**Background**
People who train at home want one bench for several exercises: barbell presses lying flat or inclined, chest flyes on two weighted side arms, and leg extensions and curls on a weighted front lever. They have a spare room, own plates and a bar already, and train alone. The product is a weight bench with bar rests, butterfly arms and a leg lever. Bar and plates are not supplied.

**Goals**
- Backrest from flat to at least 25°, in three or more settings.
- Back support at least 680 mm long and 240 mm wide.
- Lying surface no higher than 580 mm, with the bar parked 400 to 540 mm above it.
- Shoulders 500 mm wide pass between the bar rests.
- Side arms swing at least 80°, the leg lever at least 90°.
- A parked bar cannot be knocked out by accident.

**Constraints**
- 20,000 benches a year.
- Ratings: user 110 kg, barbell 80 kg, leg lever 35 kg, each side arm 25 kg.
- Bars are 25 to 30 mm thick, with 900 mm clear between their plates. Loose plates have bores of 26 to 31 mm; each loading point takes a 120 mm stack and keeps it on.
- At rest, within 1.7 m long, 1.45 m wide and 1.25 m high.
- No more than 25 kg without plates.
- Sold flat-packed, no piece longer than 1.25 m, put together by the buyer with hand tools.
- Used daily indoors; sweat gets on everything.
- ISO 20957-1: where moving parts close on others, leave 25 mm for fingers, or a gap that a finger cannot enter. ISO 20957-4 for the bar rests.

**Design reasoning**

**What the bench has to carry**

The ratings come to a 1,100 N user, an 800 N barbell, 350 N on the leg lever and 250 N on each arm. During a press the backrest takes the trunk and the barbell together, about 650 + 800 = 1,450 N. The worst case for the frame is user and barbell together, 1,900 N, near the middle of its length.

**One frame for bench and rack**

A separate rack would leave the pad free to shift under the bar, and would need its own feet and ties. Instead the two uprights are also the bench's rear legs. They stand 632 mm apart between centres, which leaves 597 mm between their faces for the shoulders. Each has a foot reaching 86 mm forward and 142 mm back, so a parked bar stands over its support. A cross beam joins them, a main beam runs forward, and a single front leg leaves room for the user's feet.

The frame is 34.9 mm square tube, the main beam in S355 and the rest in S235. With 1,900 N over the backrest hinge, 361 mm from the front leg and 619 mm from the rack, the main beam sees 1,900 × 361 × 619 / 980 = 433 N m. A 1.2 mm wall would reach about 255 MPa; 1.9 mm gives about 170 MPa. S235 would have too little in hand there with a lifter under the bar, while S355 is at half its yield. Uprights and cross beam have 1.5 mm walls, and feet, leg and levers 1.2 mm, to hold the mass down.

The cross beam's bolts sit one above the other, 84 mm apart, through 4.76 mm end flanges, because a sideways push on the bar bends that joint. The main beam's bolts sit side by side, so a 45° brace stiffens the front leg fore and aft.

**Holding the back at an angle**

A notched prop needs main beam behind it for its notches, so it would meet the backrest only about 350 mm from its hinge. A 1,450 N load at 550 mm would then press on it with 2,280 N. A rod through both uprights meets the rails 635 to 699 mm from the hinge and takes 1,140 to 1,260 N. I choose the rod, with three pairs of holes 90 mm apart. They give 15°, 23° and 29°; with the rod out, the rails lie on the cross beam.

The rod is 22 mm solid C45, cold drawn to about 400 MPa yield. With all 1,450 N directly over it, each rail puts 725 N on it 258 mm from an upright: 187 N m, or 187,000 / 1,045 = 179 MPa. A 15.9 mm rod would reach 476 MPa, and even the 500 MPa yield that C45 has at that size is too near with a lifter under the bar. A wire catch hooks round one upright and stops the rod from working out.

Two 22.2 mm square rails carry the pad. Stamped channels raise the seat 19 mm, so both pads lie level at 520 mm.

**Parking the bar**

Each cradle is a 3 mm S355 strip with a tall rear tab to catch the bar and a shorter lip in front. A rib runs through both folds. If the bar rests on the tab's edge, 400 N acts 63 mm outside the upright: about 290 MPa with the rib, about 470 MPa without it. A bar let go there doubles the 290 to 580 MPa, past the 355 MPa yield, so the tab needs thicker strip, still to be sized. An 8 mm wire hook turns over the parked bar. Its loop is deep and its tip leans inward, so a rising bar draws it closed. A lone user strips one end first, and half the barbell, 450 + 60 − 316 = 194 mm outside one upright, then lifts the bare end with up to 400 × 194 / 632 = 123 N. I estimate that a 5 mm hook would bend at about 100 N. The 8 mm wire takes (8/5)³ × 100 = 410 N, less a tenth for its wider bends: about 370 N.

**Arms and lever that turn without wear**

Each arm, and the leg lever, is one bent tube pivoted at its bend. Two limbs welded at a mitre would put the seam where the moment is greatest. At rest the arm's roller limb points outward; pushing it up and in raises the plates. The torque peaks at about 250 N × 0.33 m = 82 N m. The leg lever peaks at 350 N × 0.29 m = 102 N m. Its pivot is 112 mm ahead of the seat and 22 mm below its top. At 94 mm it would be closer to the knee, but the lever would rest 10.7 mm from the front leg and could trap a finger. The 18 mm more leave 28.7 mm there and 25.7 mm at the clevis web; the fit to the knee must be tried.

The forearm pushes 77 mm to one side of the arm's tube and tries to tilt it. On a bolt straight through the tube, one 1.2 mm wall would take about 720 N (255 N × 77 / 34, plus its share of the direct load) on 12 mm², or 60 MPa on a moving edge. A welded hub with two 16 mm plastic bushes, each 12 mm long, brings that below 5 MPa. They turn on a steel sleeve that the M10 bolt clamps solid, so nothing turns on the thread.

The plate posts are 25.4 mm tube, 25.5 mm when coated, which enters a 26 mm bore. They point above the horizontal through the whole swing, so the spring collars need only hold plates against jolts and never carry their weight. On the leg lever the stop ring keeps the plates 23 mm clear of the shin rollers.

**Making 20,000 a year**

- Straight tubes are sawn from stock sizes and drilled in jigs.
- Arms and lever are draw-bent to a 160 mm radius, then drilled, so the holes are true to the finished bend.
- Flanges, lugs, straps and the clevis are stamped from strip, which pays for dies at this volume. Cradles are blanked and pressed.
- Weldments are MIG welded in jigs and powder coated against sweat. Hubs are reamed after welding and masked.
- Pads are plywood, moulded foam and vinyl-coated cloth, sewn and stapled. Rollers are moulded foam.
- Hooks and rod catch are bent from wire, and the collars are coiled from spring wire. Their grips and the rubber bumpers are moulded.

Plugs, bushes, tee nuts, staples and fasteners are bought. Pads use M6, the frame M8 and the pivots M10.

**Order of assembly**

The factory welds, coats, fits bushes and most plugs, and upholsters. The buyer bolts the cross beam between the uprights, then adds main beam, front leg and brace. Hooks, rod, rails and pads follow, then the leg lever with its rollers, the arms and the collars.

**Check against the brief**

- Backrest: met, four settings from flat to 29°.
- Back support: met, 776 × 270 mm.
- Heights: met, surface at 520 mm, bar 470 mm above it.
- Shoulder room: met, 597 mm between the uprights and 552 mm between the ends of the hooks behind them.
- Swing: met, 95° for the arms, until the roller reaches the backrest, and 126° for the lever.
- Ratings: met for steady loads by the sums above, with the rod and the main beam at about half their yield. Of the 235 MPa in S235, a rail loaded at mid-span takes 126,700 / 917 = 138 and the leg lever at its hub 102,000 / 1,560 = 65; jolts and daily use are to be tested.
- Bars and plates: met for size. The cradles take 25 to 30 mm bars, and the rack with its hooks is 714 mm wide, inside the 900 mm. The shortest post leaves about 155 mm for plates with its collar on; the collars' grip under jolts is to be tested.
- Size: met, 1,558 mm long with the back flat, 1,312 mm wide, 1,092 mm high.
- Mass: about 23 kg of the 25 kg as drawn: some 15.5 kg of tube and rod, 2 kg of plywood, and the rest in stampings, fasteners and padding. The cures below must be weighed in before it is met.
- Flat pack: met, the longest piece is the 1,092 mm upright, and spanners and a hex key do up every bolt.
- Volume: not shown; weld times and the number of jigs for 20,000 a year have to be worked out.
- Sweat: to be tested; the exposed steel is coated, plated or blackened. Blackening hardly resists sweat, so those hinge and hook fasteners must be plated.
- Parked bar: to be tested. The hook stops knocks only once it is turned over, and by the sum above it holds a bar that is stripped at one end. The feet are narrow, so the bar should still be loaded evenly.
- Finger gaps: missed. The arms pass the uprights at 7.5 mm, too close for a finger, but they close on their rubber stops and, fully raised, on the backrest. The leg lever rests 25.7 mm from the clevis web, but bending and welding can use up the 0.7 mm in hand, so the clevis must reach further, by an amount to be worked out. The lever also closes on its bumper and, at the top of its swing, on the seat's edge and the front leg. The backrest comes down on the rod or the cross beam and, tipped forward, meets the seat. Guards must keep fingers out of the arm and lever stops and from under the backrest, and new stops must keep 25 mm between arm rollers and backrest, between backrest and seat, and between the raised lever and both seat and front leg. They have to be worked out, and a backrest guard that still lets the rails down onto the rod must be tried.
- Bar rests to ISO 20957-4: missed. Lip and tab do not have its heights; I kept the lip low so that the bar lifts out easily. Both must rise to them, in thicker strip, and the bar then has to be lifted higher.

Two weak spots remain. I estimate that a sideways push of about 330 N at the bar tips the loaded bench, and that the rack joints yield at about 450 N; both need a test. The rear feet must reach further out sideways, clear of the arms' plates, and the rack joints must be stronger; both sizes have to be worked out. The feet stand directly on their tubes, so a hard floor needs a mat.

**Not yet a bench to lie under**

The model that follows still has low, thin bar rests, narrow feet, weak rack joints and open finger traps. All four hold up its release, and their cures must together stay within 25 kg, which leaves them about 1.9 kg.

design.py (build123d, millimetres) builds the pieces and their assembly, and ends with product, the parts list, where each made piece names the folder of its shop programs. Its other words: bodies: what moves as one, the first standing still; joins: how the copies of a body hold; joints: a tree, each at 0 in the pose drawn; stops: copies that meet at the end of a range; order: each copy with the way it comes from, and how far; show: about six seconds of the product at work; comes_out: pulls right out; carries: the load of its use; yearly: how many are made in a year; spec: the ratings, loads, sizes and flows of such a product; turn: leaves its place by turning. Part 1 of 2:

FILE: design.py
"""Weight bench with barbell uprights, butterfly arms and a leg lever."""
from math import acos, asin, atan2, cos, degrees, hypot, pi, radians, sin, tan

from build123d import *


# Stock
INCH = 25.4
TUBE, CORNER = 1.375 * INCH, 2.4  # square frame tube
PIPE = INCH  # posts for standard 1 inch plates; roller tubes and stop pegs
SLIM = 0.625 * INCH  # brace and sleeves
RAIL = 0.875 * INCH
WALL, PIPE_WALL, SLEEVE_WALL = 1.2, 1.5, 2.6
RACK_WALL, HEAVY_WALL = 1.5, 1.9  # of the uprights and the cross beam; of the main beam and the rails
STRIP, STRIP_CORNER, FOLD = 3.04, 4, 3.5  # 11 gauge; FOLD is its inside bend radius
PLATE = 4.76  # 3/16 inch, for the cross beam's end flanges, which hold the rack against side loads
M6_HOLE, M8_HOLE, M10_HOLE = 6.6, 9, 10.5
PIPE_HOLE, SLIP_HOLE = 65 / 64 * INCH, 33 / 32 * INCH  # for a pipe that is welded in, and for one that is pushed through after coating
VENT = 8  # pilot hole of each stamping, which also vents the tube behind it
HALF, PLUG_HEAD = TUBE / 2, 4

# Frame
UPRIGHT_X, CRADLE_Z, BEAM_Z = 316, 990, 435
LEG_Y, LEG_TOP, FRONT_FOOT = -980, 487, 222
REAR_FOOT, REAR_FOOT_Y = 228, 28
FLANGE, BOLT_PITCH = 114, 84
STRAP, STRAP_PITCH, STRAP_GAUGE = 130, 100, 1.9  # channels under the seat
CRADLE_FLOOR, CRADLE_FOLD = 39, 7
CRADLE_LIP, CRADLE_TAB, CRADLE_FLARE, CRADLE_CORNER = 64, 122, 30, 5
RIB, RIB_HEIGHT = 26, 4.5
BRACE_ANGLE, BRACE_LOW_Z = 45, 210
BRACE_WALL, BRACE_VENT, BRACE_VENT_AT = 1.2, 3, 70
BRACE_FLAT, BRACE_EDGE = 32, 15  # its bolted ends
LUG, LUG_REACH, LUG_CORNERS = 26, 24, (2, 9)  # its eye stands LUG_REACH off the tube that it is welded to
UPRIGHT = CRADLE_Z - RIB_HEIGHT - STRIP - TUBE
CROSS_BEAM = 2 * (UPRIGHT_X - HALF - PLATE)
MAIN_REAR, MAIN_FRONT = -HALF - STRIP, LEG_Y + HALF + 2 * STRIP
BEAM_TOP = BEAM_Z + HALF
BRACE = (BEAM_Z - HALF - LUG_REACH - BRACE_LOW_Z) / sin(radians(BRACE_ANGLE))  # from eye to eye

# Safety hooks
HOOK_Z, HOOK_WIRE, HOOK_SHANK, HOOK_BEND = 976, 8, 40, 12
HOOK_DROP, HOOK_LOOP, HOOK_TIP, HOOK_SPLAY = 34, 34.5, 46, 8  # the tip clears a 30 mm bar anywhere on the cradle's floor
HOOK_CURL, HOOK_HANG = 10, 28  # the loop is deep and its tip leans in, so that a rising bar draws the hook over itself
HOOK_SLEEVE, HOOK_SLEEVE_WALL = 0.5 * INCH, 2
HOOK_THREAD, HOOK_GAP = 24, 0.7  # the nut squeezes a wave washer in this gap

# Incline rod and backrest hinge
ROD, ROD_D, ROD_CHAMFER, ROD_HOLE = 712, 22, 1.5, 24  # solid drawn bar: it carries the lifter's back and the barbell
ROD_TOP_Z, ROD_PITCH, ROD_STEPS = 786, 90, 3
CATCH_WIRE, CATCH_BEND, CATCH_REACH, CATCH_FINGER = 5, 7.5, 26, 33
CATCH_ROOT, CATCH_SPAN, CATCH_SEAT, CATCH_DEPTH = 16, 60, 5.2, 6  # locked, the rod stays 6 mm through the far upright
HINGE_Y, SLEEVE, HINGE_PLAY = -619, 58, 0.5
RAIL_FRONT, RAIL_REAR = 20, 760  # from the hinge
ROD_Z = ROD_TOP_Z - (ROD_HOLE - ROD_D) / 2
HINGE_Z, RAIL_X = BEAM_TOP + SLIM / 2, (SLEEVE + RAIL) / 2 + HINGE_PLAY
STRAP_HEIGHT = (SLIM + RAIL) / 2  # the seat lies level with the flat backrest
INCLINE = degrees(atan2(ROD_Z - HINGE_Z, -HINGE_Y) + asin((ROD_D + RAIL) / 2 / hypot(ROD_Z - HINGE_Z, HINGE_Y)))

# Pads
BACK, BACK_MIDDLE, SEAT, SEAT_Y = 776, 392, 276, -821
PAD_WIDTH, PAD_HEIGHT, PAD_CORNER = 270, 48, 36
PAD_SLOPE, PAD_SHOULDER, PAD_CROWN = (22, 4), 7.5, 80
SEAM_Z, SEAM_CREASE = 37, 0.4
BACK_BOLTS, SEAT_BOLTS = (2 * RAIL_X, 670), (STRAP_PITCH, 150)  # pitch across and along
BOARD, BOARD_EDGE, TEE_HOLE, FOAM_DRAFT = 12, 2, 7.7, 1.5
VINYL, LAP, WRAP = 1, 8, 22  # LAP is the seam allowance, and the lining's lap over the wrap
STAPLE_PITCH, STAPLE_INSET, SQUEEZE = 30, WRAP - LAP / 2, 0.3  # the staples squeeze the lap

# Butterfly arms and leg lever: (rise of the upper limb, lean of the lower limb, their two straight lengths)
ARM, LEVER, BEND = (11, 21, 228, 232), (11, 11, 218, 246), 160
ARM_Z, LEVER_Y, LEVER_Z = 491, -1071, 497  # the lever rests a finger's width clear of the clevis web
ARM_POST, ARM_POST_AT, ARM_POST_TAIL, ARM_ROLLER_AT = 242, 198, 27, 194
LEVER_POST, LEVER_POST_AT, LEVER_ROLLERS_AT = 225, 164, (188, 216)
RING, RING_AT = 48, (30, 30, 54)
ROLLER, ROLLER_D, ROLLER_WAIST, ROLLER_EDGE, ROLLER_STRETCH = 120, 68, 58, 6, 2.4
PEG, BUMPER, BUMPER_LENGTH, BUMPER_EDGE = 45, 31, 38, 8
BUMPER_END, BUMPER_VENT, BUMPER_STRETCH = 10, 7, 1.2
DISC, DISC_HOLE, DISC_GAUGE = 24, 8.4, 2  # a washer closes the lever post's tail and backs its bumper
FLAT_HEAD = 1.5  # of the plugs that pass the uprights
CLEVIS_WIDTH, CLEVIS_NOSE, CLEVIS_CORNER, CLEVIS_ANGLE = 38, 21, 10, 45
ARM_TUBE, LEVER_TUBE = TUBE + ROLLER, TUBE + 2 * ROLLER
CLEVIS_REACH, CLEVIS_ROOT = LEG_Y - HALF - LEVER_Y, FOLD + 2 * STRIP
CLEVIS_WEB = CLEVIS_WIDTH / cos(radians(CLEVIS_ANGLE))
CLEVIS_WEB_Z = (CLEVIS_ROOT - CLEVIS_REACH) * tan(radians(CLEVIS_ANGLE))

# Pivots: a hub welded through each lever carries two bushes, which turn on a steel sleeve. The M10 bolt clamps that sleeve solid,
# between the cheeks of the clevis or against a boss that is welded through the upright.
HUB, HUB_D, HUB_WALL, HUB_HOLE = 39, 0.875 * INCH, 2.3, 57 / 64 * INCH  # the boss is as long as the hub
BOSS_HOLE = 41 / 64 * INCH
BUSH, BUSH_BORE, BUSH_LENGTH, BUSH_FLANGE, BUSH_LIP, BUSH_TIGHT = 18, 16, 12, 24, 1, 0.04  # stock plastic bush in an H7 seat
END_PLAY, FORK_PLAY = 0.4, 0.2  # a side: of the hub on its sleeve, and of the sleeve until the bolt draws the cheeks onto it
PIVOT = HUB + 2 * (BUSH_LIP + END_PLAY)
FORK = PIVOT / 2 + FORK_PLAY

# Spring collars: the legs cross, so that squeezing the grips opens the coil
COLLAR_WIRE, COLLAR_PITCH, COLLAR_WRAP = 3, 3.2, 985
COLLAR_LEG, COLLAR_LOOP, COLLAR_RETURN = 66, 6, 20  # the loop inside each grip, whose cut end bites as a barb
COLLAR_PRELOAD = 15  # degrees that the free coil is wound further
COIL = (PIPE + COLLAR_WIRE) / 2 - 0.05  # as it sits on the post; squeezed 21 degrees, it slides off
COLLARS = ((143, 0), (120, 0), (78, 80))  # place along the post, turn about it
GRIP, GRIP_WALL, GRIP_STRETCH = 36, 1.7, 0.4

# Standard fasteners, by thread
HEXAGON, HEAD = {6: 10, 8: 13, 10: 16}, {6: 4, 8: 5.3, 10: 6.4}
NUT = {8: (6.8, 9.2), 10: (8.4, 11.4)}
WASHER = {"wave": (8.4, 15, 0.5), 6: (6.4, 12, 1.6), 8: (8.4, 16, 1.6), 10: (10.5, 20, 2)}
ARM_Y = -HUB / 2 - WASHER[10][2] - PIVOT / 2  # each arm passes its upright at 7.5 mm, too close for a finger

UP = (Align.CENTER, Align.CENTER, Align.MIN)
X, Y, Z = Vector(1, 0, 0), Vector(0, 1, 0), Vector(0, 0, 1)
SIDES = (-1, 1)
FLIP = Rot(180, 0, 0)


def facing(way, *point):
    """A place at the point, with its z along the way."""
    return Plane(point or (0, 0, 0), x_dir=Y if abs(way.X) else X, z_dir=way).location


# Straight tubes stand on z = 0. A cross hole goes through both walls: (place on the axis, diameter).
def across(way, z, d):
    return facing(way, 0, 0, z), d


UPRIGHT_HOLES = [*(across(X, ROD_TOP_Z - i * ROD_PITCH - TUBE, ROD_HOLE) for i in range(ROD_STEPS)),
                 *(across(X, BEAM_Z + s * BOLT_PITCH / 2 - TUBE, M8_HOLE) for s in SIDES), across(Y, ARM_Z - TUBE, BOSS_HOLE)]
CROSS_HOLES = [across(X, (CROSS_BEAM + s * BOLT_PITCH) / 2, M8_HOLE) for s in SIDES]
RAIL_HOLES = [across(X, RAIL_FRONT, M10_HOLE), *(across(Y, RAIL_FRONT + BACK_MIDDLE + s * BACK_BOLTS[1] / 2, M6_HOLE) for s in SIDES)]


def square_section(size=TUBE, wall=WALL):
    with BuildSketch(mode=Mode.PRIVATE) as section:
        RectangleRounded(size, size, CORNER)
        RectangleRounded(size - 2 * wall, size - 2 * wall, CORNER - wall, mode=Mode.SUBTRACT)
    return section.sketch


def drilled(part, holes):
    with BuildPart() as piece:
        add(part)
        for place, d in holes:
            with BuildSketch(place):
                Circle(d / 2)
            extrude(amount=HALF + WALL, both=True, mode=Mode.SUBTRACT)
    return piece.part


def square_tube(length, holes=(), size=TUBE, wall=WALL):
    with BuildPart() as tube:
        extrude(square_section(size, wall), length)
    return drilled(tube.part, holes)


def round_tube(length, d=PIPE, wall=PIPE_WALL):
    with BuildPart() as tube:
        with BuildSketch():
            Circle(d / 2)
            Circle(d / 2 - wall, mode=Mode.SUBTRACT)
        extrude(amount=length)
    return tube.part


def bent_wire(path, d):
    with BuildPart() as wire:
        with BuildSketch(Plane(path @ 0, z_dir=path % 0)):
            Circle(d / 2)
        sweep(path=path)
    return wire.part


def make_upright():
    return square_tube(UPRIGHT, UPRIGHT_HOLES, wall=RACK_WALL)


def make_rear_foot():
    return square_tube(REAR_FOOT)


def make_front_foot():
    return square_tube(FRONT_FOOT)


def make_cross_beam():
    return square_tube(CROSS_BEAM, CROSS_HOLES, wall=RACK_WALL)


def make_main_beam():
    return square_tube(MAIN_REAR - MAIN_FRONT, wall=HEAVY_WALL)


def make_front_leg():
    return square_tube(LEG_TOP - TUBE)


def make_rail():
    return square_tube(RAIL_FRONT + RAIL_REAR, RAIL_HOLES, RAIL, HEAVY_WALL)


def make_hinge_sleeve():
    return round_tube(SLEEVE, SLIM, SLEEVE_WALL)


def make_hook_sleeve():
    return round_tube(TUBE, HOOK_SLEEVE, HOOK_SLEEVE_WALL)


def make_pivot_boss():
    return round_tube(HUB, SLIM, SLEEVE_WALL)


def make_pivot_sleeve():
    return round_tube(PIVOT, SLIM, SLEEVE_WALL)


def make_hub():
    return round_tube(HUB, HUB_D, (HUB_D - BUSH) / 2)


def make_stop_peg():
    return round_tube(PEG)


def make_arm_post():
    return round_tube(ARM_POST)


def make_lever_post():
    return round_tube(LEVER_POST + LEVER_POST_TAIL)


def make_arm_roller_tube():
    return round_tube(ARM_TUBE)


def make_lever_roller_tube():
    return round_tube(LEVER_TUBE)


def make_incline_rod():
    with BuildPart() as rod:
        Cylinder(ROD_D / 2, ROD, align=UP)
        chamfer(rod.edges().filter_by(GeomType.CIRCLE), ROD_CHAMFER)
        with Locations(facing(-X, ROD_D / 2 - CATCH_DEPTH, 0, CATCH_ROOT)):  # drilled seat of the catch
            Cylinder(CATCH_SEAT / 2, CATCH_DEPTH, align=(Align.CENTER, Align.CENTER, Align.MAX), mode=Mode.SUBTRACT)
            Cone(CATCH_SEAT / 2, 0, 0.3 * CATCH_SEAT, align=UP, mode=Mode.SUBTRACT)
    return rod.part


def catch_path():
    """Leaves the rod outside the upright and passes behind it; turned down, its finger hooks round the inner face."""
    with BuildLine() as path:
        FilletPolyline((ROD_D / 2 - CATCH_DEPTH, 0, 0), (CATCH_REACH, 0, 0), (CATCH_REACH, 0, CATCH_SPAN), (CATCH_REACH, -CATCH_FINGER, CATCH_SPAN), radius=CATCH_BEND)
    return path.wire()


def make_rod_catch():
    return bent_wire(catch_path(), CATCH_WIRE)


def hook_path(side):
    """The M8 shank lies along x; its first bend bears on the end of the sleeve."""
    curl = radians(HOOK_CURL)
    with BuildLine() as path:
        shank = Line((-side * HOOK_SHANK, 0, 0), (side * (HALF - 2), 0, 0))
        knee = TangentArc(shank @ 1, shank @ 1 + (X * side - Z) * HOOK_BEND, tangent=X * side)
        drop = Line(knee @ 1, knee @ 1 - Z * (HOOK_DROP - HOOK_BEND))
        back = Y.rotate(Axis.Z, -side * HOOK_SPLAY)
        loop = TangentArc(drop @ 1, drop @ 1 + (back * (1 + cos(curl)) + Z * sin(curl)) * HOOK_LOOP, tangent=-Z)
        Line(loop @ 1, loop @ 1 + (loop % 1) * HOOK_TIP)
    return path.wire()


def make_left_hook():
    return bent_wire(hook_path(-1), HOOK_WIRE)


def make_right_hook():
    return bent_wire(hook_path(1), HOOK_WIRE)


# Stampings
def flange(gauge):
    with BuildPart() as plate:
        with BuildSketch():
            RectangleRounded(TUBE, FLANGE, STRIP_CORNER)
            with GridLocations(0, BOLT_PITCH, 1, 2):
                Circle(M8_HOLE / 2, mode=Mode.SUBTRACT)
            Circle(VENT / 2, mode=Mode.SUBTRACT)
        extrude(amount=gauge)
    return plate.part


def make_flange():
    return flange(STRIP)


def make_end_flange():
    return flange(PLATE)


def make_seat_strap():
    """A channel: the seat lies on its web, on z = 0, and its legs are welded to the main beam."""
    with BuildPart() as strap:
        with BuildSketch(Plane.YZ):
            with BuildLine():
                FilletPolyline((-HALF, STRAP_HEIGHT), (-HALF, 0), (HALF, 0), (HALF, STRAP_HEIGHT), radius=2 * STRAP_GAUGE)
                offset(amount=STRAP_GAUGE, side=Side.LEFT)
            make_face()
        extrude(amount=STRAP / 2, both=True)
        fillet(strap.edges().filter_by(Axis.Y).group_by(Axis.Z)[-1], STRIP_CORNER)
        Hole(VENT / 2)
        with GridLocations(STRAP_PITCH, 0, 2, 1):
            Hole(M6_HOLE / 2)
    return strap.part


def lug_corners():
    """The eye is the origin and the brace runs along x; the foot is cut at the brace's angle, in line with its pull."""
    angle = radians(BRACE_ANGLE)
    foot, skew = -LUG_REACH / cos(angle), LUG / 2 * tan(angle)
    return [(foot - skew, -LUG / 2, LUG_CORNERS[0]), *((LUG / 2, s * LUG / 2, LUG_CORNERS[1]) for s in SIDES), (foot + skew, LUG / 2, LUG_CORNERS[0])]


def make_brace_lug():
    with BuildPart() as lug:
        with BuildSketch() as outline:
            Polygon(*((x, y) for x, y, _ in lug_corners()), align=None)
            for x, y, r in lug_corners():
                fillet(outline.vertices().sort_by_distance((x, y))[0], r)
            Circle(M8_HOLE / 2, mode=Mode.SUBTRACT)
        extrude(amount=STRIP / 2, both=True)
    return lug.part


def make_stop_ring():
    return round_tube(STRIP, RING, (RING - PIPE_HOLE) / 2)


def cradle_strip(extra=0):
    """A forked strip, with a rib along its middle that stiffens the folds; extra is left all round for trimming."""
    flare, half = radians(CRADLE_FLARE), HALF + extra
    with BuildPart() as strip:
        with BuildLine(Plane.YZ) as path:
            lip, tab = ((s * (CRADLE_FLOOR / 2 + a * sin(flare)), a * cos(flare)) for s, a in zip(SIDES, (CRADLE_LIP + extra, CRADLE_TAB + extra)))
            FilletPolyline(lip, (-CRADLE_FLOOR / 2, 0), (CRADLE_FLOOR / 2, 0), tab, radius=CRADLE_FOLD + STRIP)
        with BuildSketch(Plane(path.wire() @ 0, x_dir=-X, z_dir=path.wire() % 0)):
            with BuildLine():
                root, slope = RIB / 2, 2 * atan2(RIB_HEIGHT, RIB / 2)
                radius = root / sin(slope) / 2
                flank = Line((-half, 0), (-root, 0))
                rise = JernArc(flank @ 1, (1, 0), radius + STRIP / 2, degrees(slope))
                crest = JernArc(rise @ 1, rise % 1, radius - STRIP / 2, -2 * degrees(slope))
                fall = JernArc(crest @ 1, crest % 1, radius + STRIP / 2, degrees(slope))
                Line(fall @ 1, (half, 0))
                offset(amount=STRIP, side=Side.LEFT)
            make_face()
        sweep(path=path.wire())
    return strip.part


def make_cradle():
    """Takes bars of 25 to 30 mm."""
    with BuildPart() as cradle:
        add(cradle_strip())
        plan = cradle.part.bounding_box()
        with BuildSketch():
            with Locations((0, plan.center().Y)):
                RectangleRounded(TUBE, plan.size.Y, CRADLE_CORNER)
        extrude(amount=CRADLE_TAB, mode=Mode.INTERSECT)
    return cradle.part


def clevis_cheek():
    """Side view: x forward from the leg, y up from the pivot."""
    with BuildSketch(mode=Mode.PRIVATE) as cheek:
        with Locations(Pos(CLEVIS_REACH, 0) * Rot(0, 0, CLEVIS_ANGLE) * Pos(CLEVIS_NOSE, 0)):
            RectangleRounded(3 * CLEVIS_REACH, CLEVIS_WIDTH, CLEVIS_CORNER, align=(Align.MAX, Align.CENTER))
        split(bisect_by=Plane.YZ.offset(CLEVIS_ROOT))
        with Locations((0, CLEVIS_WEB_Z)):
            Rectangle(CLEVIS_ROOT, CLEVIS_WEB, align=(Align.MIN, Align.CENTER))
        with Locations((CLEVIS_REACH, 0)):
            Circle(M10_HOLE / 2, mode=Mode.SUBTRACT)
    return cheek.sketch


def make_clevis():
    with BuildPart() as clevis:
        with BuildSketch():
            RectangleRounded(4 * CLEVIS_REACH, 2 * (FORK + STRIP), FOLD + STRIP, align=(Align.MIN, Align.CENTER))
            with Locations((STRIP, 0)):
                RectangleRounded(4 * CLEVIS_REACH, 2 * FORK, FOLD, align=(Align.MIN, Align.CENTER), mode=Mode.SUBTRACT)
        extrude(amount=2 * CLEVIS_REACH, both=True)
        extrude(Plane.XZ * clevis_cheek(), TUBE, both=True, mode=Mode.INTERSECT)
        with Locations(facing(X, 0, 0, CLEVIS_WEB_Z)):
            Cylinder(VENT / 2, 3 * STRIP, mode=Mode.SUBTRACT)
    return clevis.part


def make_brace():
    """A straight tube with both ends pressed flat; its lower eye is the origin."""
    width, taper = pi * (SLIM - BRACE_WALL) / 2 + BRACE_WALL, 1.2 * SLIM
    end, root, mouth = (Plane.XY.offset(z - BRACE_EDGE) for z in (0, BRACE_FLAT, BRACE_FLAT + taper))
    with BuildPart() as brace:
        with BuildSketch(end):
            SlotOverall(width, 2 * BRACE_WALL)
        extrude(amount=BRACE_FLAT)
        for inset, mode in ((0, Mode.ADD), (BRACE_WALL - 0.01, Mode.SUBTRACT)):
            with BuildSketch(root):
                SlotOverall(width - 2 * inset, 2 * (BRACE_WALL - inset))
            with BuildSketch(mouth):
                Circle(SLIM / 2 - inset)
            loft(ruled=True, mode=mode)
        with Locations(facing(Y)):
            Cylinder(M8_HOLE / 2, SLIM, mode=Mode.SUBTRACT)
        mirror(about=Plane.XY.offset(BRACE / 2))
        add(mouth * round_tube(BRACE - 2 * mouth.origin.Z, SLIM, BRACE_WALL))
        with Locations(facing(Y, 0, 0, BRACE_VENT_AT - BRACE_EDGE)):
            Cylinder(BRACE_VENT / 2, SLIM, align=UP, mode=Mode.SUBTRACT)
    return brace.part


# Bent levers: the pivot is the origin, in the middle of the bend; +x is outward.
def bend_centre(lever):
    middle = radians(135 + (lever[0] + lever[1]) / 2)
    return Pos(-BEND * cos(middle), 0, -BEND * sin(middle))


def upper(lever, along):
    return bend_centre(lever) * Rot(0, 90 - lever[0], 0) * Pos(-BEND, 0, along)


def lower(lever, along):
    return bend_centre(lever) * Rot(0, 180 - lever[1], 0) * Pos(BEND, 0, along)


def lever_path(lever):
    with BuildLine() as path:
        Line(upper(lever, lever[2]).position, upper(lever, 0).position)
        ThreePointArc(upper(lever, 0).position, (0, 0, 0), lower(lever, 0).position)
        Line(lower(lever, 0).position, lower(lever, lever[3]).position)
    return path.wire()


def bent_tube(lever, holes):
    with BuildPart() as tube:
        sweep(upper(lever, lever[2]) * square_section(), lever_path(lever))
    return drilled(tube.part, holes)


ARM_POST_PLACE = lower(ARM, ARM_POST_AT) * facing(-X)
LEVER_POST_PLACE = lower(LEVER, LEVER_POST_AT) * facing(-X)
LEVER_ROLLER_PLACES = [limb(LEVER, along) * facing(Y) for limb, along in zip((upper, lower), LEVER_ROLLERS_AT)]
ARM_HOLES = [(facing(Y), HUB_HOLE), *((place, PIPE_HOLE) for place in (ARM_POST_PLACE, upper(ARM, ARM_ROLLER_AT) * facing(Y)))]
LEVER_HOLES = [(facing(Y), HUB_HOLE), (LEVER_POST_PLACE, PIPE_HOLE), *((place, SLIP_HOLE) for place in LEVER_ROLLER_PLACES)]

# Both levers rest on their bumpers.
ARM_KNEE, ARM_LEAN, LEVER_LEAN = lower(ARM, 0).position, radians(ARM[1]), radians(LEVER[1])
PEG_Z = ARM_Z + ARM_KNEE.Z - (HALF + BUMPER / 2 - ARM_KNEE.X * cos(ARM_LEAN)) / sin(ARM_LEAN)
LEVER_POST_TAIL = (CLEVIS_REACH + LEVER_POST_PLACE.position.X - BUMPER_EDGE - (BUMPER / 2 - BUMPER_EDGE) * sin(LEVER_LEAN)) / cos(LEVER_LEAN) + BUMPER_EDGE - BUMPER_END - DISC_GAUGE

def make_butterfly_arm():
    return bent_tube(ARM, ARM_HOLES)


def make_leg_lever():
    return bent_tube(LEVER, LEVER_HOLES)


# Mouldings
def make_roller():
    with BuildPart() as roller:
        with BuildSketch(Plane.XZ) as profile:
            with BuildLine():
                bore, full, waist = (PIPE - ROLLER_STRETCH) / 2, ROLLER_D / 2, ROLLER_WAIST / 2
                a, b = ROLLER / 8, ROLLER * 7 / 8
                Polyline((full, a), (full, 0), (bore, 0), (bore, ROLLER), (full, ROLLER), (full, b))
                Spline((full, a), (waist, ROLLER / 2), (full, b), tangents=((0, 1), (0, 1)))
            make_face()
            fillet([v for v in profile.vertices() if v.X > waist and not a - 1 < v.Y < b + 1], ROLLER_EDGE)
        revolve(axis=Axis.Z)
    return roller.part

def make_bumper():
    """Stretched over the end of a tube, which lies on z = 0."""
    with BuildPart() as bumper:
        with Locations((0, 0, BUMPER_END - BUMPER_LENGTH)):
            Cylinder(BUMPER / 2, BUMPER_LENGTH, align=UP)
        fillet(bumper.faces().sort_by(Axis.Z)[-1].edges(), BUMPER_EDGE)
        with BuildSketch():
            Circle((PIPE - BUMPER_STRETCH) / 2)
        extrude(amount=-BUMPER_LENGTH, mode=Mode.SUBTRACT)
        Hole(BUMPER_VENT / 2)
    return bumper.part


def collar_ends():
    """The coil, and a plane at the root of each handle: x along the leg, y toward its loop."""
    coil = Edge.make_helix(COLLAR_PITCH, COLLAR_PITCH * COLLAR_WRAP / 360, COIL)
    radial = [X, X.rotate(Axis.Z, COLLAR_WRAP)]
    return coil, [Plane(coil @ k, x_dir=Z.cross(radial[k]) * s, z_dir=-radial[k]) for k, s in enumerate(SIDES)]


def collar_path():
    coil, ends = collar_ends()
    with BuildLine() as handle:
        leg = Line((0, 0), (COLLAR_LEG, 0))
        loop = JernArc(leg @ 1, (1, 0), COLLAR_LOOP, 180)
        Line(loop @ 1, loop @ 1 - X * COLLAR_RETURN)
    return Wire([coil, *(edge for end in ends for edge in (end * handle.line).edges())])


def make_collar():
    return bent_wire(collar_path(), COLLAR_WIRE)


def make_grip():
    """Pushed over a collar's loop, whose centre is the origin."""
    with BuildPart() as grip:
        for wall, mode in ((GRIP_WALL, Mode.ADD), (-GRIP_STRETCH / 2, Mode.SUBTRACT)):
            with BuildSketch(Plane.YZ) as section:
                SlotCenterToCenter(2 * COLLAR_LOOP, COLLAR_WIRE + 2 * wall)
            extrude(amount=COLLAR_LOOP + COLLAR_WIRE / 2 + GRIP_WALL - GRIP, mode=mode)
            revolve(split(section.sketch.face(), Plane.XZ, mode=Mode.PRIVATE), Axis.Z, 180, mode=mode)
    return grip.part


# Pads: z = 0 is the underside of the cover.
def pad_outline(length, inset):
    with BuildSketch(mode=Mode.PRIVATE) as outline:
        RectangleRounded(PAD_WIDTH - 2 * inset, length - 2 * inset, PAD_CORNER - inset)
    return outline.sketch


def pad_bolts(pitch):
    return [Pos(a * pitch[0] / 2, b * pitch[1] / 2) for a in SIDES for b in SIDES]


def cushion(length, inset, bottom, draft=0):
    """The padded shape: its top slopes off and rolls down to the seam."""
    sunk = inset - VINYL
    with BuildPart() as shape:
        seam = Pos(0, 0, SEAM_Z) * pad_outline(length, inset)
        extrude(seam, PAD_HEIGHT - sunk - SEAM_Z)
        top = shape.faces().sort_by(Axis.Z)[-1]
        chamfer(top.edges(), *PAD_SLOPE, reference=top)
        fillet(shape.edges().filter_by(Plane.XY).group_by(Axis.Z)[1], PAD_SHOULDER - sunk)
        fillet(shape.faces().sort_by(Axis.Z)[-1].edges(), PAD_CROWN - sunk)
        extrude(seam, bottom - SEAM_Z, taper=-draft)
    return shape.part


def board_shape(length, height=BOARD):
    with BuildPart() as shape:
        extrude(Pos(0, 0, VINYL) * pad_outline(length, VINYL), height)
        fillet(shape.faces().sort_by(Axis.Z)[0].edges(), BOARD_EDGE)
    return shape.part


def board(length, pitch):
    with BuildPart() as part:
        add(board_shape(length))
        with Locations(*pad_bolts(pitch)):
            Hole(TEE_HOLE / 2, 2 * BOARD)
    return part.part


def cover(length):
    """Stretched over the foam."""
    with BuildPart() as part:
        add(cushion(length, VINYL, SEAM_Z - LAP))
        add(cushion(length, 2 * VINYL, 0), mode=Mode.SUBTRACT)
    return part.part


def border(length):
    """The side wall of the box cushion: a sewn ring, stretched round the pad and under the board."""
    with BuildPart() as part:
        extrude(pad_outline(length, 0), SEAM_Z)
        fillet(part.faces().sort_by(Axis.Z)[0].edges(), BOARD_EDGE + VINYL)
        fillet(part.faces().sort_by(Axis.Z)[-1].edges(), 0.8 * VINYL)
        add(board_shape(length, SEAM_Z), mode=Mode.SUBTRACT)
        for inset, height in ((WRAP, VINYL), (WRAP - LAP, SQUEEZE)):
            extrude(pad_outline(length, inset), height, mode=Mode.SUBTRACT)
        with Locations((0, -length / 2)):
            Cylinder(SEAM_CREASE, SEAM_Z, align=UP, mode=Mode.SUBTRACT)  # the ring's seam
    return part.part


def lining(length, pitch):
    with BuildPart() as part:
        with BuildSketch():
            add(pad_outline(length, WRAP - LAP))
            with Locations(*pad_bolts(pitch)):
                Circle(TEE_HOLE / 2, mode=Mode.SUBTRACT)
        extrude(amount=VINYL)
    return part.part


def staples(length, rail=0):
    """One row all round, through lining and wrap, clear of the rails."""
    row = pad_outline(length, STAPLE_INSET).wire()
    count = round(row.length / STAPLE_PITCH)
    places = [Plane(row @ (k / count), x_dir=row % (k / count), z_dir=-Z).location for k in range(count)]
    return [place for place in places if abs(abs(place.position.X) - RAIL_X) >= rail]


def make_back_board():
    return board(BACK, BACK_BOLTS)


def make_seat_board():
    return board(SEAT, SEAT_BOLTS)


def make_back_foam():
    return cushion(BACK, 2 * VINYL, VINYL + BOARD, FOAM_DRAFT)


def make_seat_foam():
    return cushion(SEAT, 2 * VINYL, VINYL + BOARD, FOAM_DRAFT)


def make_back_cover():
    return cover(BACK)


def make_seat_cover():
    return cover(SEAT)


def make_back_border():
    return border(BACK)


def make_seat_border():
    return border(SEAT)


def make_back_lining():
    return lining(BACK, BACK_BOLTS)


def make_seat_lining():
    return lining(SEAT, SEAT_BOLTS)


# Bought parts
def hexagon(d, height):
    with BuildPart() as part:
        Cylinder(HEXAGON[d] / 2 / cos(pi / 6), height, align=UP)
        chamfer(part.edges().filter_by(GeomType.CIRCLE), HEXAGON[d] * 0.06)
        with BuildSketch():
            RegularPolygon(HEXAGON[d] / 2, 6, major_radius=False)
        extrude(amount=height, mode=Mode.INTERSECT)
    return part.part


def make_bolt(d, length, socket=False):
    with BuildPart() as bolt:
        with BuildSketch():
            Circle(d / 2)
        extrude(amount=-length)
        chamfer(bolt.edges().sort_by(Axis.Z)[0], 0.6)
        if socket:
            Cylinder(0.8 * d, d, align=UP)
            with BuildSketch(Plane.XY.offset(d)):
                RegularPolygon(0.4 * d, 6, major_radius=False)
            extrude(amount=-0.55 * d, mode=Mode.SUBTRACT)
        else:
            add(hexagon(d, HEAD[d]))
    return bolt.part


def make_lock_nut(d):
    with BuildPart() as nut:
        add(hexagon(d, NUT[d][0]))
        with Locations((0, 0, NUT[d][0])):
            Cone(0.47 * HEXAGON[d], 0.4 * HEXAGON[d], NUT[d][1] - NUT[d][0], align=UP)
        Hole(d / 2)
    return nut.part


def make_washer(d):
    bore, outside, thickness = WASHER[d]
    return round_tube(thickness, outside, (outside - bore) / 2)


def make_bush():
    """The flange lies on z = 0."""
    with BuildPart() as bush:
        with BuildSketch():
            Circle((BUSH + BUSH_TIGHT) / 2)
        extrude(amount=BUSH_LIP - BUSH_LENGTH)
        chamfer(bush.edges().sort_by(Axis.Z)[0], 0.5)
        Cylinder(BUSH_FLANGE / 2, BUSH_LIP, align=UP)
        Hole(BUSH_BORE / 2)
    return bush.part


def make_plug(size, wall, corner=None, head=3, deep=11):
    """Tube plug, its ribs squeezed as fitted; the tube's end lies on z = 0."""
    def layer(inset, z, height):
        with BuildSketch(Plane.XY.offset(z), mode=Mode.PRIVATE) as outline:
            if corner:
                RectangleRounded(size - 2 * inset, size - 2 * inset, max(corner - inset, 0.5))
            else:
                Circle(size / 2 - inset)
        return extrude(outline.sketch, height, mode=Mode.PRIVATE)

    with BuildPart() as plug:
        add(layer(0, 0, head))
        fillet(plug.faces().sort_by(Axis.Z)[-1].edges(), 0.4 * head)
        add([layer(wall + 1.2, -deep, deep), *(layer(wall - 0.04, -deep * k / 3.5, 0.9) for k in (1, 2, 3))])
        add(layer(wall + 2.6, -deep, deep), mode=Mode.SUBTRACT)
    return plug.part


def make_tee_nut():
    with BuildPart() as nut:
        Cylinder(9.5, 1.3, align=UP)
        with BuildSketch():
            Circle(TEE_HOLE / 2)
        extrude(amount=-7.7)
        Hole(3)
    return nut.part


def make_staple(crown=12.8, leg=10, t=0.65, wide=0.95):
    with BuildPart() as staple:
        with BuildSketch(Plane.XZ):
            with BuildLine():
                x, tip = crown / 2, t - leg
                half = Polyline((0, t), (x, t), (x, tip + t), (x - t / 2, tip), (x - t, tip + t), (x - t, 0), (0, 0))
                mirror(half, Plane.YZ)
            make_face()
        extrude(amount=wide / 2, both=True)
    return staple.part


# Places
def ends(place, length):
    """Both ends of a tube, facing out."""
    return [place * FLIP, place * Pos(0, 0, length)]


def out(places, by):
    return [place * Pos(0, 0, by) for place in places]


REAR_FEET = [facing(Y, s * UPRIGHT_X, REAR_FOOT_Y - REAR_FOOT / 2, HALF) for s in SIDES]
FRONT_FOOT_PLACE = facing(X, -FRONT_FOOT / 2, LEG_Y, HALF)
ACROSS = Rot(0, 0, 90)
END_FLANGES = [facing(X * -s, s * (UPRIGHT_X - HALF), 0, BEAM_Z) for s in SIDES]
FLANGES = [facing(Y, 0, y, BEAM_Z) * ACROSS for y in (MAIN_REAR, MAIN_FRONT - STRIP, LEG_Y + HALF)]
BACKING = [*(facing(X * s, s * (UPRIGHT_X + HALF), 0, BEAM_Z) for s in SIDES), facing(Y, 0, HALF, BEAM_Z) * ACROSS]
BRACE_EYE = facing(X, 0, LEG_Y + HALF + LUG_REACH, BRACE_LOW_Z) * Rot(0, 0, BRACE_ANGLE)  # x runs up the brace
BRACE_EYES = [BRACE_EYE, BRACE_EYE * Pos(BRACE, 0, 0)]
LUGS = [eye * Pos(0, 0, -BRACE_WALL - STRIP / 2) * Rot(0, turn, 0) for eye, turn in zip(BRACE_EYES, (0, 180))]
HOOKS = [Pos(s * UPRIGHT_X, HALF + HOOK_SLEEVE / 2, HOOK_Z) * Rot(HOOK_HANG, 0, 0) for s in SIDES]
HOOK_ENDS = [place * facing(X * -s, -s * HALF, 0, 0) for s, place in zip(SIDES, HOOKS)]
PEGS = [facing(-Y, s * UPRIGHT_X, -HALF, PEG_Z) for s in SIDES]
ROD_PLACE = facing(X, -ROD / 2, 0, ROD_Z)

BACKREST = Pos(0, HINGE_Y, HINGE_Z) * Rot(INCLINE, 0, 0)
RAILS = [BACKREST * facing(Y, s * RAIL_X, -RAIL_FRONT, 0) for s in SIDES]
RAIL_ENDS = [end for rail in RAILS for end in ends(rail, RAIL_FRONT + RAIL_REAR)]
BACK_PAD = BACKREST * Pos(0, BACK_MIDDLE, RAIL / 2)
SEAT_PAD = Pos(0, SEAT_Y, BEAM_TOP + STRAP_HEIGHT) * Rot(0, 0, 180)
BACK_SEATS = [BACK_PAD * p * Pos(0, 0, -RAIL) * FLIP for p in pad_bolts(BACK_BOLTS)]
SEAT_SEATS = [SEAT_PAD * p * Pos(0, 0, -STRAP_GAUGE) * FLIP for p in pad_bolts(SEAT_BOLTS)]
TEE_NUTS = out([BACK_PAD * p for p in pad_bolts(BACK_BOLTS)] + [SEAT_PAD * p for p in pad_bolts(SEAT_BOLTS)], VINYL + BOARD)

ARMS = [Pos(s * UPRIGHT_X, ARM_Y, ARM_Z) * Rot(0, 0, 90 - 90 * s) for s in SIDES]
LEVER_PLACE = Pos(0, LEVER_Y, LEVER_Z) * Rot(0, 0, -90)
LEVERS = [(ARMS[0], ARM), (ARMS[1], ARM), (LEVER_PLACE, LEVER)]
AXLES = [place * facing(Y) for place, _ in LEVERS]
BUSHES = [end for hub in out(AXLES, -HUB / 2) for end in ends(hub, HUB)]
BOSS_ENDS = [facing(-Y, s * UPRIGHT_X, -HUB / 2, ARM_Z) for s in SIDES]
POSTS = [*(arm * ARM_POST_PLACE for arm in ARMS), LEVER_PLACE * LEVER_POST_PLACE]
POST_TAIL = POSTS[2] * FLIP * Pos(0, 0, LEVER_POST_TAIL)
ARM_TUBES = [arm * upper(ARM, ARM_ROLLER_AT) * facing(Y * -s, 0, s * HALF, 0) for s, arm in zip(SIDES, ARMS)]
LEVER_TUBES = out([LEVER_PLACE * place for place in LEVER_ROLLER_PLACES], -LEVER_TUBE / 2)
ROLLERS = out(ARM_TUBES, TUBE) + [tube * Pos(0, 0, z) for tube in LEVER_TUBES for z in (0, ROLLER + TUBE)]
COLLAR_PLACES = [post * Pos(0, 0, along) * Rot(0, 0, turn - 90 - COLLAR_WRAP / 2 % 360) for post, (along, turn) in zip(POSTS, COLLARS)]
SQUARE_ENDS = [*(end for foot in REAR_FEET for end in ends(foot, REAR_FOOT)), *ends(FRONT_FOOT_PLACE, FRONT_FOOT), Pos(0, LEG_Y, LEG_TOP),
               *(place * end for place, lever in LEVERS for end in (upper(lever, lever[2]), lower(lever, lever[3])))]
ROUND_ENDS = [*(end for post, tube in zip(out(POSTS, -ARM_POST_TAIL), ARM_TUBES) for end in (*ends(post, ARM_POST), tube * Pos(0, 0, ARM_TUBE))),
              POSTS[2] * Pos(0, 0, LEVER_POST), *(end for tube in LEVER_TUBES for end in ends(tube, LEVER_TUBE))]

# Bolted joints: the face under the head's washer, and the length that is gripped
M8_JOINTS = [*((plate * Pos(0, s * BOLT_PITCH / 2, STRIP), STRIP + TUBE + PLATE) for plate in BACKING[:2] for s in SIDES),
             *((facing(-Y, s * BOLT_PITCH / 2, MAIN_REAR, BEAM_Z), TUBE + 2 * STRIP) for s in SIDES),
             *((eye, 2 * BRACE_WALL + STRIP) for eye in out(BRACE_EYES, BRACE_WALL)),
             *((facing(-Y, s * BOLT_PITCH / 2, LEG_Y + HALF, BEAM_Z), 2 * STRIP) for s in SIDES)]
M10_JOINTS = [*((facing(-Y, s * UPRIGHT_X, ARM_Y - PIVOT / 2, ARM_Z), (HUB + PIVOT) / 2 - ARM_Y) for s in SIDES),
              (facing(X, FORK + STRIP, LEVER_Y, LEVER_Z), 2 * (FORK + STRIP)),
              (facing(X, RAIL_X + RAIL / 2, HINGE_Y, HINGE_Z), 2 * RAIL_X + RAIL)]
M8_HEADS, M10_HEADS = ([place for place, _ in joints] for joints in (M8_JOINTS, M10_JOINTS))
M8_TAILS, M10_TAILS = ([place * FLIP * Pos(0, 0, grip) for place, grip in joints] for joints in (M8_JOINTS, M10_JOINTS))


def placed(part, places):
    return [place * part for place in places]


if __name__ == "__main__":
    m6, m8, m10 = (WASHER[d][2] for d in (6, 8, 10))
    assembly = Compound(children=[
        *placed(make_upright(), [Pos(s * UPRIGHT_X, 0, TUBE) for s in SIDES]),  # Upright
        *placed(make_rear_foot(), REAR_FEET),  # Rear foot
        *placed(make_cradle(), [Pos(s * UPRIGHT_X, 0, TUBE + UPRIGHT) for s in SIDES]),  # Cradle
        *placed(make_hook_sleeve(), [hook * facing(X, -HALF, 0, 0) for hook in HOOKS]),  # Hook sleeve
        *placed(make_stop_peg(), PEGS),  # Stop peg
        *placed(make_pivot_boss(), out(BOSS_ENDS, -HUB)),  # Pivot boss
        facing(X, -CROSS_BEAM / 2, 0, BEAM_Z) * make_cross_beam(),  # Cross beam-1
        facing(Y, 0, MAIN_FRONT, BEAM_Z) * make_main_beam(),  # Main beam-1
        *placed(make_end_flange(), END_FLANGES),  # End flange
        *placed(make_flange(), FLANGES),  # Flange
        *placed(make_flange(), BACKING),  # Backing plate
        *placed(make_seat_strap(), [SEAT_PAD * Pos(0, s * SEAT_BOLTS[1] / 2, 0) * FLIP for s in SIDES]),  # Seat strap
        facing(X, -SLEEVE / 2, HINGE_Y, HINGE_Z) * make_hinge_sleeve(),  # Hinge sleeve-1
        Pos(0, LEG_Y, TUBE) * make_front_leg(),  # Front leg-1
        FRONT_FOOT_PLACE * make_front_foot(),  # Front foot-1
        LEVER_PLACE * Pos(-CLEVIS_REACH, 0, 0) * make_clevis(),  # Clevis-1
        BRACE_EYE * facing(X) * make_brace(),  # Brace-1
        *placed(make_brace_lug(), LUGS),  # Brace lug
        HOOKS[0] * make_left_hook(),  # Left hook-1
        HOOKS[1] * make_right_hook(),  # Right hook-1
        ROD_PLACE * make_incline_rod(),  # Incline rod-1
        ROD_PLACE * Pos(0, 0, CATCH_ROOT) * make_rod_catch(),  # Rod catch-1
        *placed(make_rail(), RAILS),  # Rail
        BACK_PAD * make_back_board(),  # Back board-1
        BACK_PAD * make_back_foam(),  # Back foam-1
        BACK_PAD * make_back_cover(),  # Back cover-1
        BACK_PAD * make_back_border(),  # Back border-1
        BACK_PAD * make_back_lining(),  # Back lining-1
        SEAT_PAD * make_seat_board(),  # Seat board-1
        SEAT_PAD * make_seat_foam(),  # Seat foam-1
        SEAT_PAD * make_seat_cover(),  # Seat cover-1
        SEAT_PAD * make_seat_border(),  # Seat border-1
        SEAT_PAD * make_seat_lining(),  # Seat lining-1
        *placed(make_butterfly_arm(), ARMS),  # Butterfly arm
        LEVER_PLACE * make_leg_lever(),  # Leg lever-1
        *placed(make_arm_post(), out(POSTS[:2], -ARM_POST_TAIL)),  # Arm post
        POSTS[2] * Pos(0, 0, -LEVER_POST_TAIL) * make_lever_post(),  # Lever post-1
        *placed(make_stop_ring(), [post * Pos(0, 0, along) for post, along in zip(POSTS, RING_AT)]),  # Stop ring
        *placed(make_arm_roller_tube(), ARM_TUBES),  # Arm roller tube
        *placed(make_lever_roller_tube(), LEVER_TUBES),  # Lever roller tube
        *placed(make_roller(), ROLLERS),  # Roller
        *placed(make_bumper(), [*out(PEGS, PEG), POST_TAIL * Pos(0, 0, DISC_GAUGE)]),  # Bumper
        POST_TAIL * round_tube(DISC_GAUGE, DISC, (DISC - DISC_HOLE) / 2),  # Bumper disc-1
        *placed(make_hub(), out(AXLES, -HUB / 2)),  # Hub
        *placed(make_bush(), BUSHES),  # Bush
        *placed(make_pivot_sleeve(), out(AXLES, -PIVOT / 2)),  # Pivot sleeve
        *placed(make_collar(), COLLAR_PLACES),  # Collar
        *placed(make_grip(), [place * end.location * Pos(COLLAR_LEG, COLLAR_LOOP) for place in COLLAR_PLACES for end in collar_ends()[1]]),  # Grip
        *placed(make_plug(TUBE, WALL, CORNER, PLUG_HEAD, 13), SQUARE_ENDS),  # Square plug
        *placed(make_plug(PIPE, PIPE_WALL, None, PLUG_HEAD, 13), ROUND_ENDS),  # Round plug
        *placed(make_plug(PIPE, PIPE_WALL, None, FLAT_HEAD, 13), [tube * FLIP for tube in ARM_TUBES]),  # Flat plug

        *placed(make_plug(RAIL, HEAVY_WALL, CORNER), RAIL_ENDS),  # Rail plug
        *placed(make_bolt(8, 60), out(M8_HEADS[:6], m8)),  # Frame bolt
        *placed(make_bolt(8, 20), out(M8_HEADS[6:], m8)),  # Leg bolt
        *placed(make_washer(8), M8_HEADS + M8_TAILS),  # M8 washer
        *placed(make_lock_nut(8), out(M8_TAILS, m8)),  # M8 nut
        *placed(make_bolt(10, 100), out(M10_HEADS[:2], m10)),  # Arm bolt
        *placed(make_bolt(10, 65), out(M10_HEADS[2:3], m10)),  # Lever bolt
        *placed(make_bolt(10, 120, socket=True), out(M10_HEADS[3:], m10)),  # Hinge bolt
        *placed(make_washer(10), M10_HEADS[:3] + M10_TAILS[:3] + BOSS_ENDS),  # M10 washer
        *placed(make_washer(10), M10_HEADS[3:] + M10_TAILS[3:]),  # Hinge washer
        *placed(make_lock_nut(10), out(M10_TAILS[:3], m10)),  # M10 nut
        *placed(make_lock_nut(10), out(M10_TAILS[3:], m10)),  # Hinge nut
        *placed(make_washer("wave"), HOOK_ENDS),  # Wave washer

        *placed(make_lock_nut(8), out(HOOK_ENDS, HOOK_GAP)),  # Hook nut
        *placed(make_bolt(6, 40), out(BACK_SEATS, m6)),  # Back bolt
        *placed(make_bolt(6, 16), out(SEAT_SEATS, m6)),  # Seat bolt
        *placed(make_washer(6), BACK_SEATS + SEAT_SEATS),  # M6 washer
        *placed(make_tee_nut(), TEE_NUTS),  # Tee nut
        *placed(make_staple(), [BACK_PAD * p for p in staples(BACK, RAIL)]),  # Back staple
        *placed(make_staple(), [SEAT_PAD * p for p in staples(SEAT)]),  # Seat staple
    ])


def made(material, finish, *names, **more):
    return {name: {"folder": name.lower().replace(" ", "_"), "material": material, "finish": finish, **more} for name in names}


def bought(size, *names, **more):
    return {name: {"bought": size, **more} for name in names}


def thread(d, pitch, start, end, male=True):
    return [{"male": male, "d": d, "pitch": pitch, "from": list(start), "to": list(end)}]


BLACK = "#2b2c2f paint"
PLUG = {"material": "polyethylene", "finish": "#27282a plastic"}
PIECES = {
    **made("mild steel S235", BLACK, "Upright", "Rear foot", "Hook sleeve", "Stop peg", "Pivot boss", "Cross beam", "End flange", "Flange",
           "Backing plate", "Seat strap", "Hinge sleeve", "Front leg", "Front foot", "Clevis", "Brace", "Brace lug", "Rail", "Butterfly arm", "Leg lever",
           "Hub", "Arm post", "Lever post", "Stop ring", "Arm roller tube", "Lever roller tube"),
    **made("mild steel S235", "zinc steel", "Pivot sleeve"),  # cold-drawn tube
    **made("structural steel S355", BLACK, "Main beam", "Cradle", "Rod catch"),
    **made("steel C45", BLACK, "Incline rod"),  # cold drawn, about 400 MPa yield at this size
    **made("mild steel S235", "zinc steel", "Left hook", threads=thread(8, 1.25, (HOOK_SHANK, 0, 0), (HOOK_SHANK - HOOK_THREAD, 0, 0))),
    **made("mild steel S235", "zinc steel", "Right hook", threads=thread(8, 1.25, (-HOOK_SHANK, 0, 0), (HOOK_THREAD - HOOK_SHANK, 0, 0))),
    **made("plywood", "plywood", "Back board", "Seat board"),
    **made("foam", "#151515 foam", "Back foam", "Seat foam", "Roller"),
    **made("fabric", "#17171a plastic", "Back cover", "Seat cover", "Back lining", "Seat lining"),  # these and the borders are vinyl-coated cloth
    **made("fabric", "#f2642a plastic", "Back border", "Seat border"),
    **made("rubber", "black rubber", "Bumper"),
    **made("TPE", "black plastic", "Grip"),
    **made("spring steel", "zinc steel", "Collar", flexible=True),
    **bought("tube end plug for tube 35 x 35 x 1-2.5", "Square plug", grams=6.3, **PLUG),
    **bought("tube end plug for tube dia. 25.4 x 1-2.5", "Round plug", grams=2.9, **PLUG),
    **bought("tube end plug for tube dia. 25.4 x 1-2.5, flat head 1.5", "Flat plug", grams=1.9, **PLUG),
    **bought("tube end plug for tube 22 x 22 x 1-2", "Rail plug", grams=2.3, **PLUG),
    **bought("flanged plain bush 16 x 18 x 12, flange 24, plastic", "Bush", material="filled pa6 with solid lubricant", finish="dark grey plastic", grams=1.22),
    **bought("large washer ISO7093 M8, 24 x 2, unplated steel", "Bumper disc", material="mild steel", finish=BLACK, grams=6.2),
    **bought("ISO4017 M8x60", "Frame bolt"),
    **bought("ISO4017 M8x20", "Leg bolt"),
    **bought("ISO4017 M6x40", "Back bolt"),
    **bought("ISO4017 M6x16", "Seat bolt"),
    **bought("hexagon bolt ISO 4014 M10 x 100, 8.8", "Arm bolt", material="steel", finish="zinc steel", grams=72, threads=thread(10, 1.5, Z * -74, Z * -100)),
    **bought("hexagon bolt ISO 4014 M10 x 65, 8.8", "Lever bolt", material="steel", finish="zinc steel", grams=50, threads=thread(10, 1.5, Z * -39, Z * -65)),
    **bought("ISO4762 M10x120", "Hinge bolt", finish="blackened steel"),
    **bought("ISO7089 M6", "M6 washer"),
    **bought("ISO7089 M8", "M8 washer"),
    **bought("ISO7089 M10", "M10 washer"),
    **bought("ISO7089 M10", "Hinge washer", finish="blackened steel"),
    **bought("DIN137 M8", "Wave washer", finish="blackened steel"),
    **bought("ISO7040 M8", "Hook nut", finish="blackened steel"),
    **bought("ISO7040 M8", "M8 nut"),
    **bought("ISO7040 M10", "M10 nut"),
    **bought("ISO7040 M10", "Hinge nut", finish="blackened steel"),
    **bought("tee nut M6 x 9, four prongs, steel", "Tee nut", material="mild steel", finish="zinc steel", grams=3.8, threads=thread(6, 1, Z * -7.7, Z * 1.3, False)),
    **bought("staple 80/10, crown 12.8 x leg 10, upholstery", "Back staple", "Seat staple", material="zinc steel", finish="zinc steel", grams=0.15),
}
PIECES["Backing plate"]["folder"] = "flange"  # the same stamping, but coated loose and never welded


def copies(name, *numbers):
    return [f"{name}-{n}" for n in numbers]


def every(name, count):
    return copies(name, *range(1, count + 1))


def put(copy, way=Z, travel=60):
    return {"put": [copy], "from": list(way), "travel": travel}


def fit(name, places, *numbers, travel=30):
    """These copies go on, each along the z of its place."""
    return [put(f"{name}-{n}", Plane(places[n - 1]).z_dir, travel) for n in numbers]


def bolt_up(k, bolt):
    """Washer, bolt, washer and nut of the k-th M8 joint."""
    head, tail = Plane(M8_HEADS[k - 1]).z_dir, Plane(M8_TAILS[k - 1]).z_dir
    return [put(f"M8 washer-{k}", head, 12), put(bolt, head), put(f"M8 washer-{k + len(M8_HEADS)}", tail, 20), put(f"M8 nut-{k}", tail, 20)]


def pivot(k, bolt):
    head = Plane(M10_HEADS[k - 1]).z_dir
    return [put(f"M10 washer-{k}", head, 12), put(bolt, head, 110), put(f"M10 washer-{k + 3}", -head, 20), put(f"M10 nut-{k}", -head, 20)]


def pad_steps(pad, place, tee_nuts, count):
    up = Plane(place).z_dir
    return [{"group": f"{pad} hood", "steps": [put(f"{pad} border-1"), put(f"{pad} cover-1", up)]},
            {"group": f"{pad} pad", "steps": [put(f"{pad} board-1"), *fit("Tee nut", TEE_NUTS, *tee_nuts), put(f"{pad} foam-1", up), put(f"@{pad} hood", up),
                                              put(f"{pad} lining-1", -up), {"put": every(f"{pad} staple", count), "from": list(-up), "travel": 15}]}]


def collar_steps(k):
    grips = [put(f"Grip-{2 * k - 1 + i}", Plane(COLLAR_PLACES[k - 1] * end.location).x_dir, GRIP) for i, end in enumerate(collar_ends()[1])]
    return {"group": f"collar {k}", "steps": [put(f"Collar-{k}"), *grips]}


def bush_steps(k):
    return [*fit("Bush", BUSHES, 2 * k - 1, 2 * k), *fit("Pivot sleeve", AXLES, k, travel=50)]


def lever_body(k):
    return [f"Stop ring-{k}", f"Hub-{k}", *copies("Bush", 2 * k - 1, 2 * k), *copies("Square plug", 2 * k + 6, 2 * k + 7)]


def arm_body(k):
    return [*(f"{name}-{k}" for name in ("Butterfly arm", "Arm post", "Arm roller tube", "Roller", "Flat plug")), *copies("Round plug", *range(3 * k - 2, 3 * k + 1)), *lever_body(k)]


def joined(how, base, *others):
    return [[other, base, how] for other in others]


BACK_STAPLES, SEAT_STAPLES = len(staples(BACK, RAIL)), len(staples(SEAT))
BACK_UP = Plane(BACKREST).z_dir
FLAT = degrees(asin((RAIL - SLIM) / 2 / -HINGE_Y)) - INCLINE
ROD_LOCKED, ROD_AT = int(degrees(acos((HALF + CATCH_WIRE / 2) / CATCH_REACH))), [0, 0, ROD_Z]
ARM_SWING, LEVER_SWING, BACK_SWING = 95, 126, 66  # until the roller meets the backrest, the lever the seat's edge, the backrest the seat

JOINS = [  # welds are MIG fillets, made before the powder coat; those on the bumper disc and behind the arms are dressed flush, and the rod's end is preheated
    *joined("weld", "Cross beam-1", "End flange-1", "End flange-2"),
    *joined("weld", "Main beam-1", "Flange-1", "Flange-2", "Seat strap-1", "Seat strap-2", "Hinge sleeve-1", "Brace lug-2"),
    *joined("weld", "Front leg-1", "Front foot-1", "Flange-3", "Clevis-1", "Brace lug-1"),
    *joined("weld", "Incline rod-1", "Rod catch-1"),
    *joined("weld", "Leg lever-1", "Hub-3"),
    *joined("weld", "Lever post-1", "Leg lever-1", "Stop ring-3", "Bumper disc-1"),
    *joined("press", "Front foot-1", "Square plug-5", "Square plug-6"),
    *joined("press", "Front leg-1", "Square plug-7"),
    *joined("press", "Hub-3", "Bush-5", "Bush-6"),
    *joined("press", "Leg lever-1", "Square plug-12", "Square plug-13"),
    *joined("press", "Lever post-1", "Bumper-3", "Round plug-7"),
    *joined("press", "Collar-3", "Grip-5", "Grip-6"),
]
ORDER = []
for k, pad in ((1, "Back"), (2, "Seat")):
    pair, arm_plugs = (2 * k - 1, 2 * k), (2 * k + 6, 2 * k + 7)
    JOINS += [*joined("weld", f"Upright-{k}", f"Rear foot-{k}", f"Cradle-{k}", f"Hook sleeve-{k}", f"Stop peg-{k}", f"Pivot boss-{k}"),
              *joined("weld", f"Butterfly arm-{k}", f"Hub-{k}", f"Arm post-{k}", f"Arm roller tube-{k}"),
              *joined("weld", f"Arm post-{k}", f"Stop ring-{k}"),
              *joined("press", f"Rear foot-{k}", *copies("Square plug", *pair)),
              *joined("press", f"Stop peg-{k}", f"Bumper-{k}"),
              *joined("press", f"Rail-{k}", *copies("Rail plug", *pair)),
              *joined("press", f"Hub-{k}", *copies("Bush", *pair)),
              *joined("press", f"Butterfly arm-{k}", *copies("Square plug", *arm_plugs)),
              *joined("press", f"Arm post-{k}", *copies("Round plug", 3 * k - 2, 3 * k - 1)),
              *joined("press", f"Arm roller tube-{k}", f"Roller-{k}", f"Round plug-{3 * k}", f"Flat plug-{k}"),
              *joined("press", f"Lever roller tube-{k}", *copies("Roller", 2 * k + 1, 2 * k + 2), *copies("Round plug", 2 * k + 6, 2 * k + 7)),
              *joined("press", f"Collar-{k}", *copies("Grip", *pair)),
              *joined("press", f"{pad} board-1", *copies("Tee nut", *range(4 * k - 3, 4 * k + 1))),
              *joined("glue", f"{pad} board-1", f"{pad} foam-1"),
              *joined("sew", f"{pad} border-1", f"{pad} cover-1")]
    ORDER += [{"group": f"upright {k}", "steps": [
                  put(f"Rear foot-{k}"), put(f"Upright-{k}"), put(f"Cradle-{k}"), put(f"Hook sleeve-{k}", Y), put(f"Stop peg-{k}", -Y),
                  put(f"Pivot boss-{k}", -Y), *fit("Square plug", SQUARE_ENDS, *pair), put(f"Bumper-{k}", -Y)]},
              {"group": f"arm {k}", "steps": [
                  put(f"Butterfly arm-{k}"), *fit("Hub", AXLES, k, travel=50), *fit("Arm post", POSTS, k, travel=ARM_POST), *fit("Stop ring", POSTS, k, travel=ARM_POST),
                  put(f"Arm roller tube-{k}", -Y), *bush_steps(k), *fit("Square plug", SQUARE_ENDS, *arm_plugs),
                  *fit("Round plug", ROUND_ENDS, *range(3 * k - 2, 3 * k + 1)), put(f"Flat plug-{k}", Y), put(f"Roller-{k}", -Y, ARM_TUBE)]},
              {"group": f"rail {k}", "steps": [put(f"Rail-{k}"), *fit("Rail plug", RAIL_ENDS, *pair)]}]
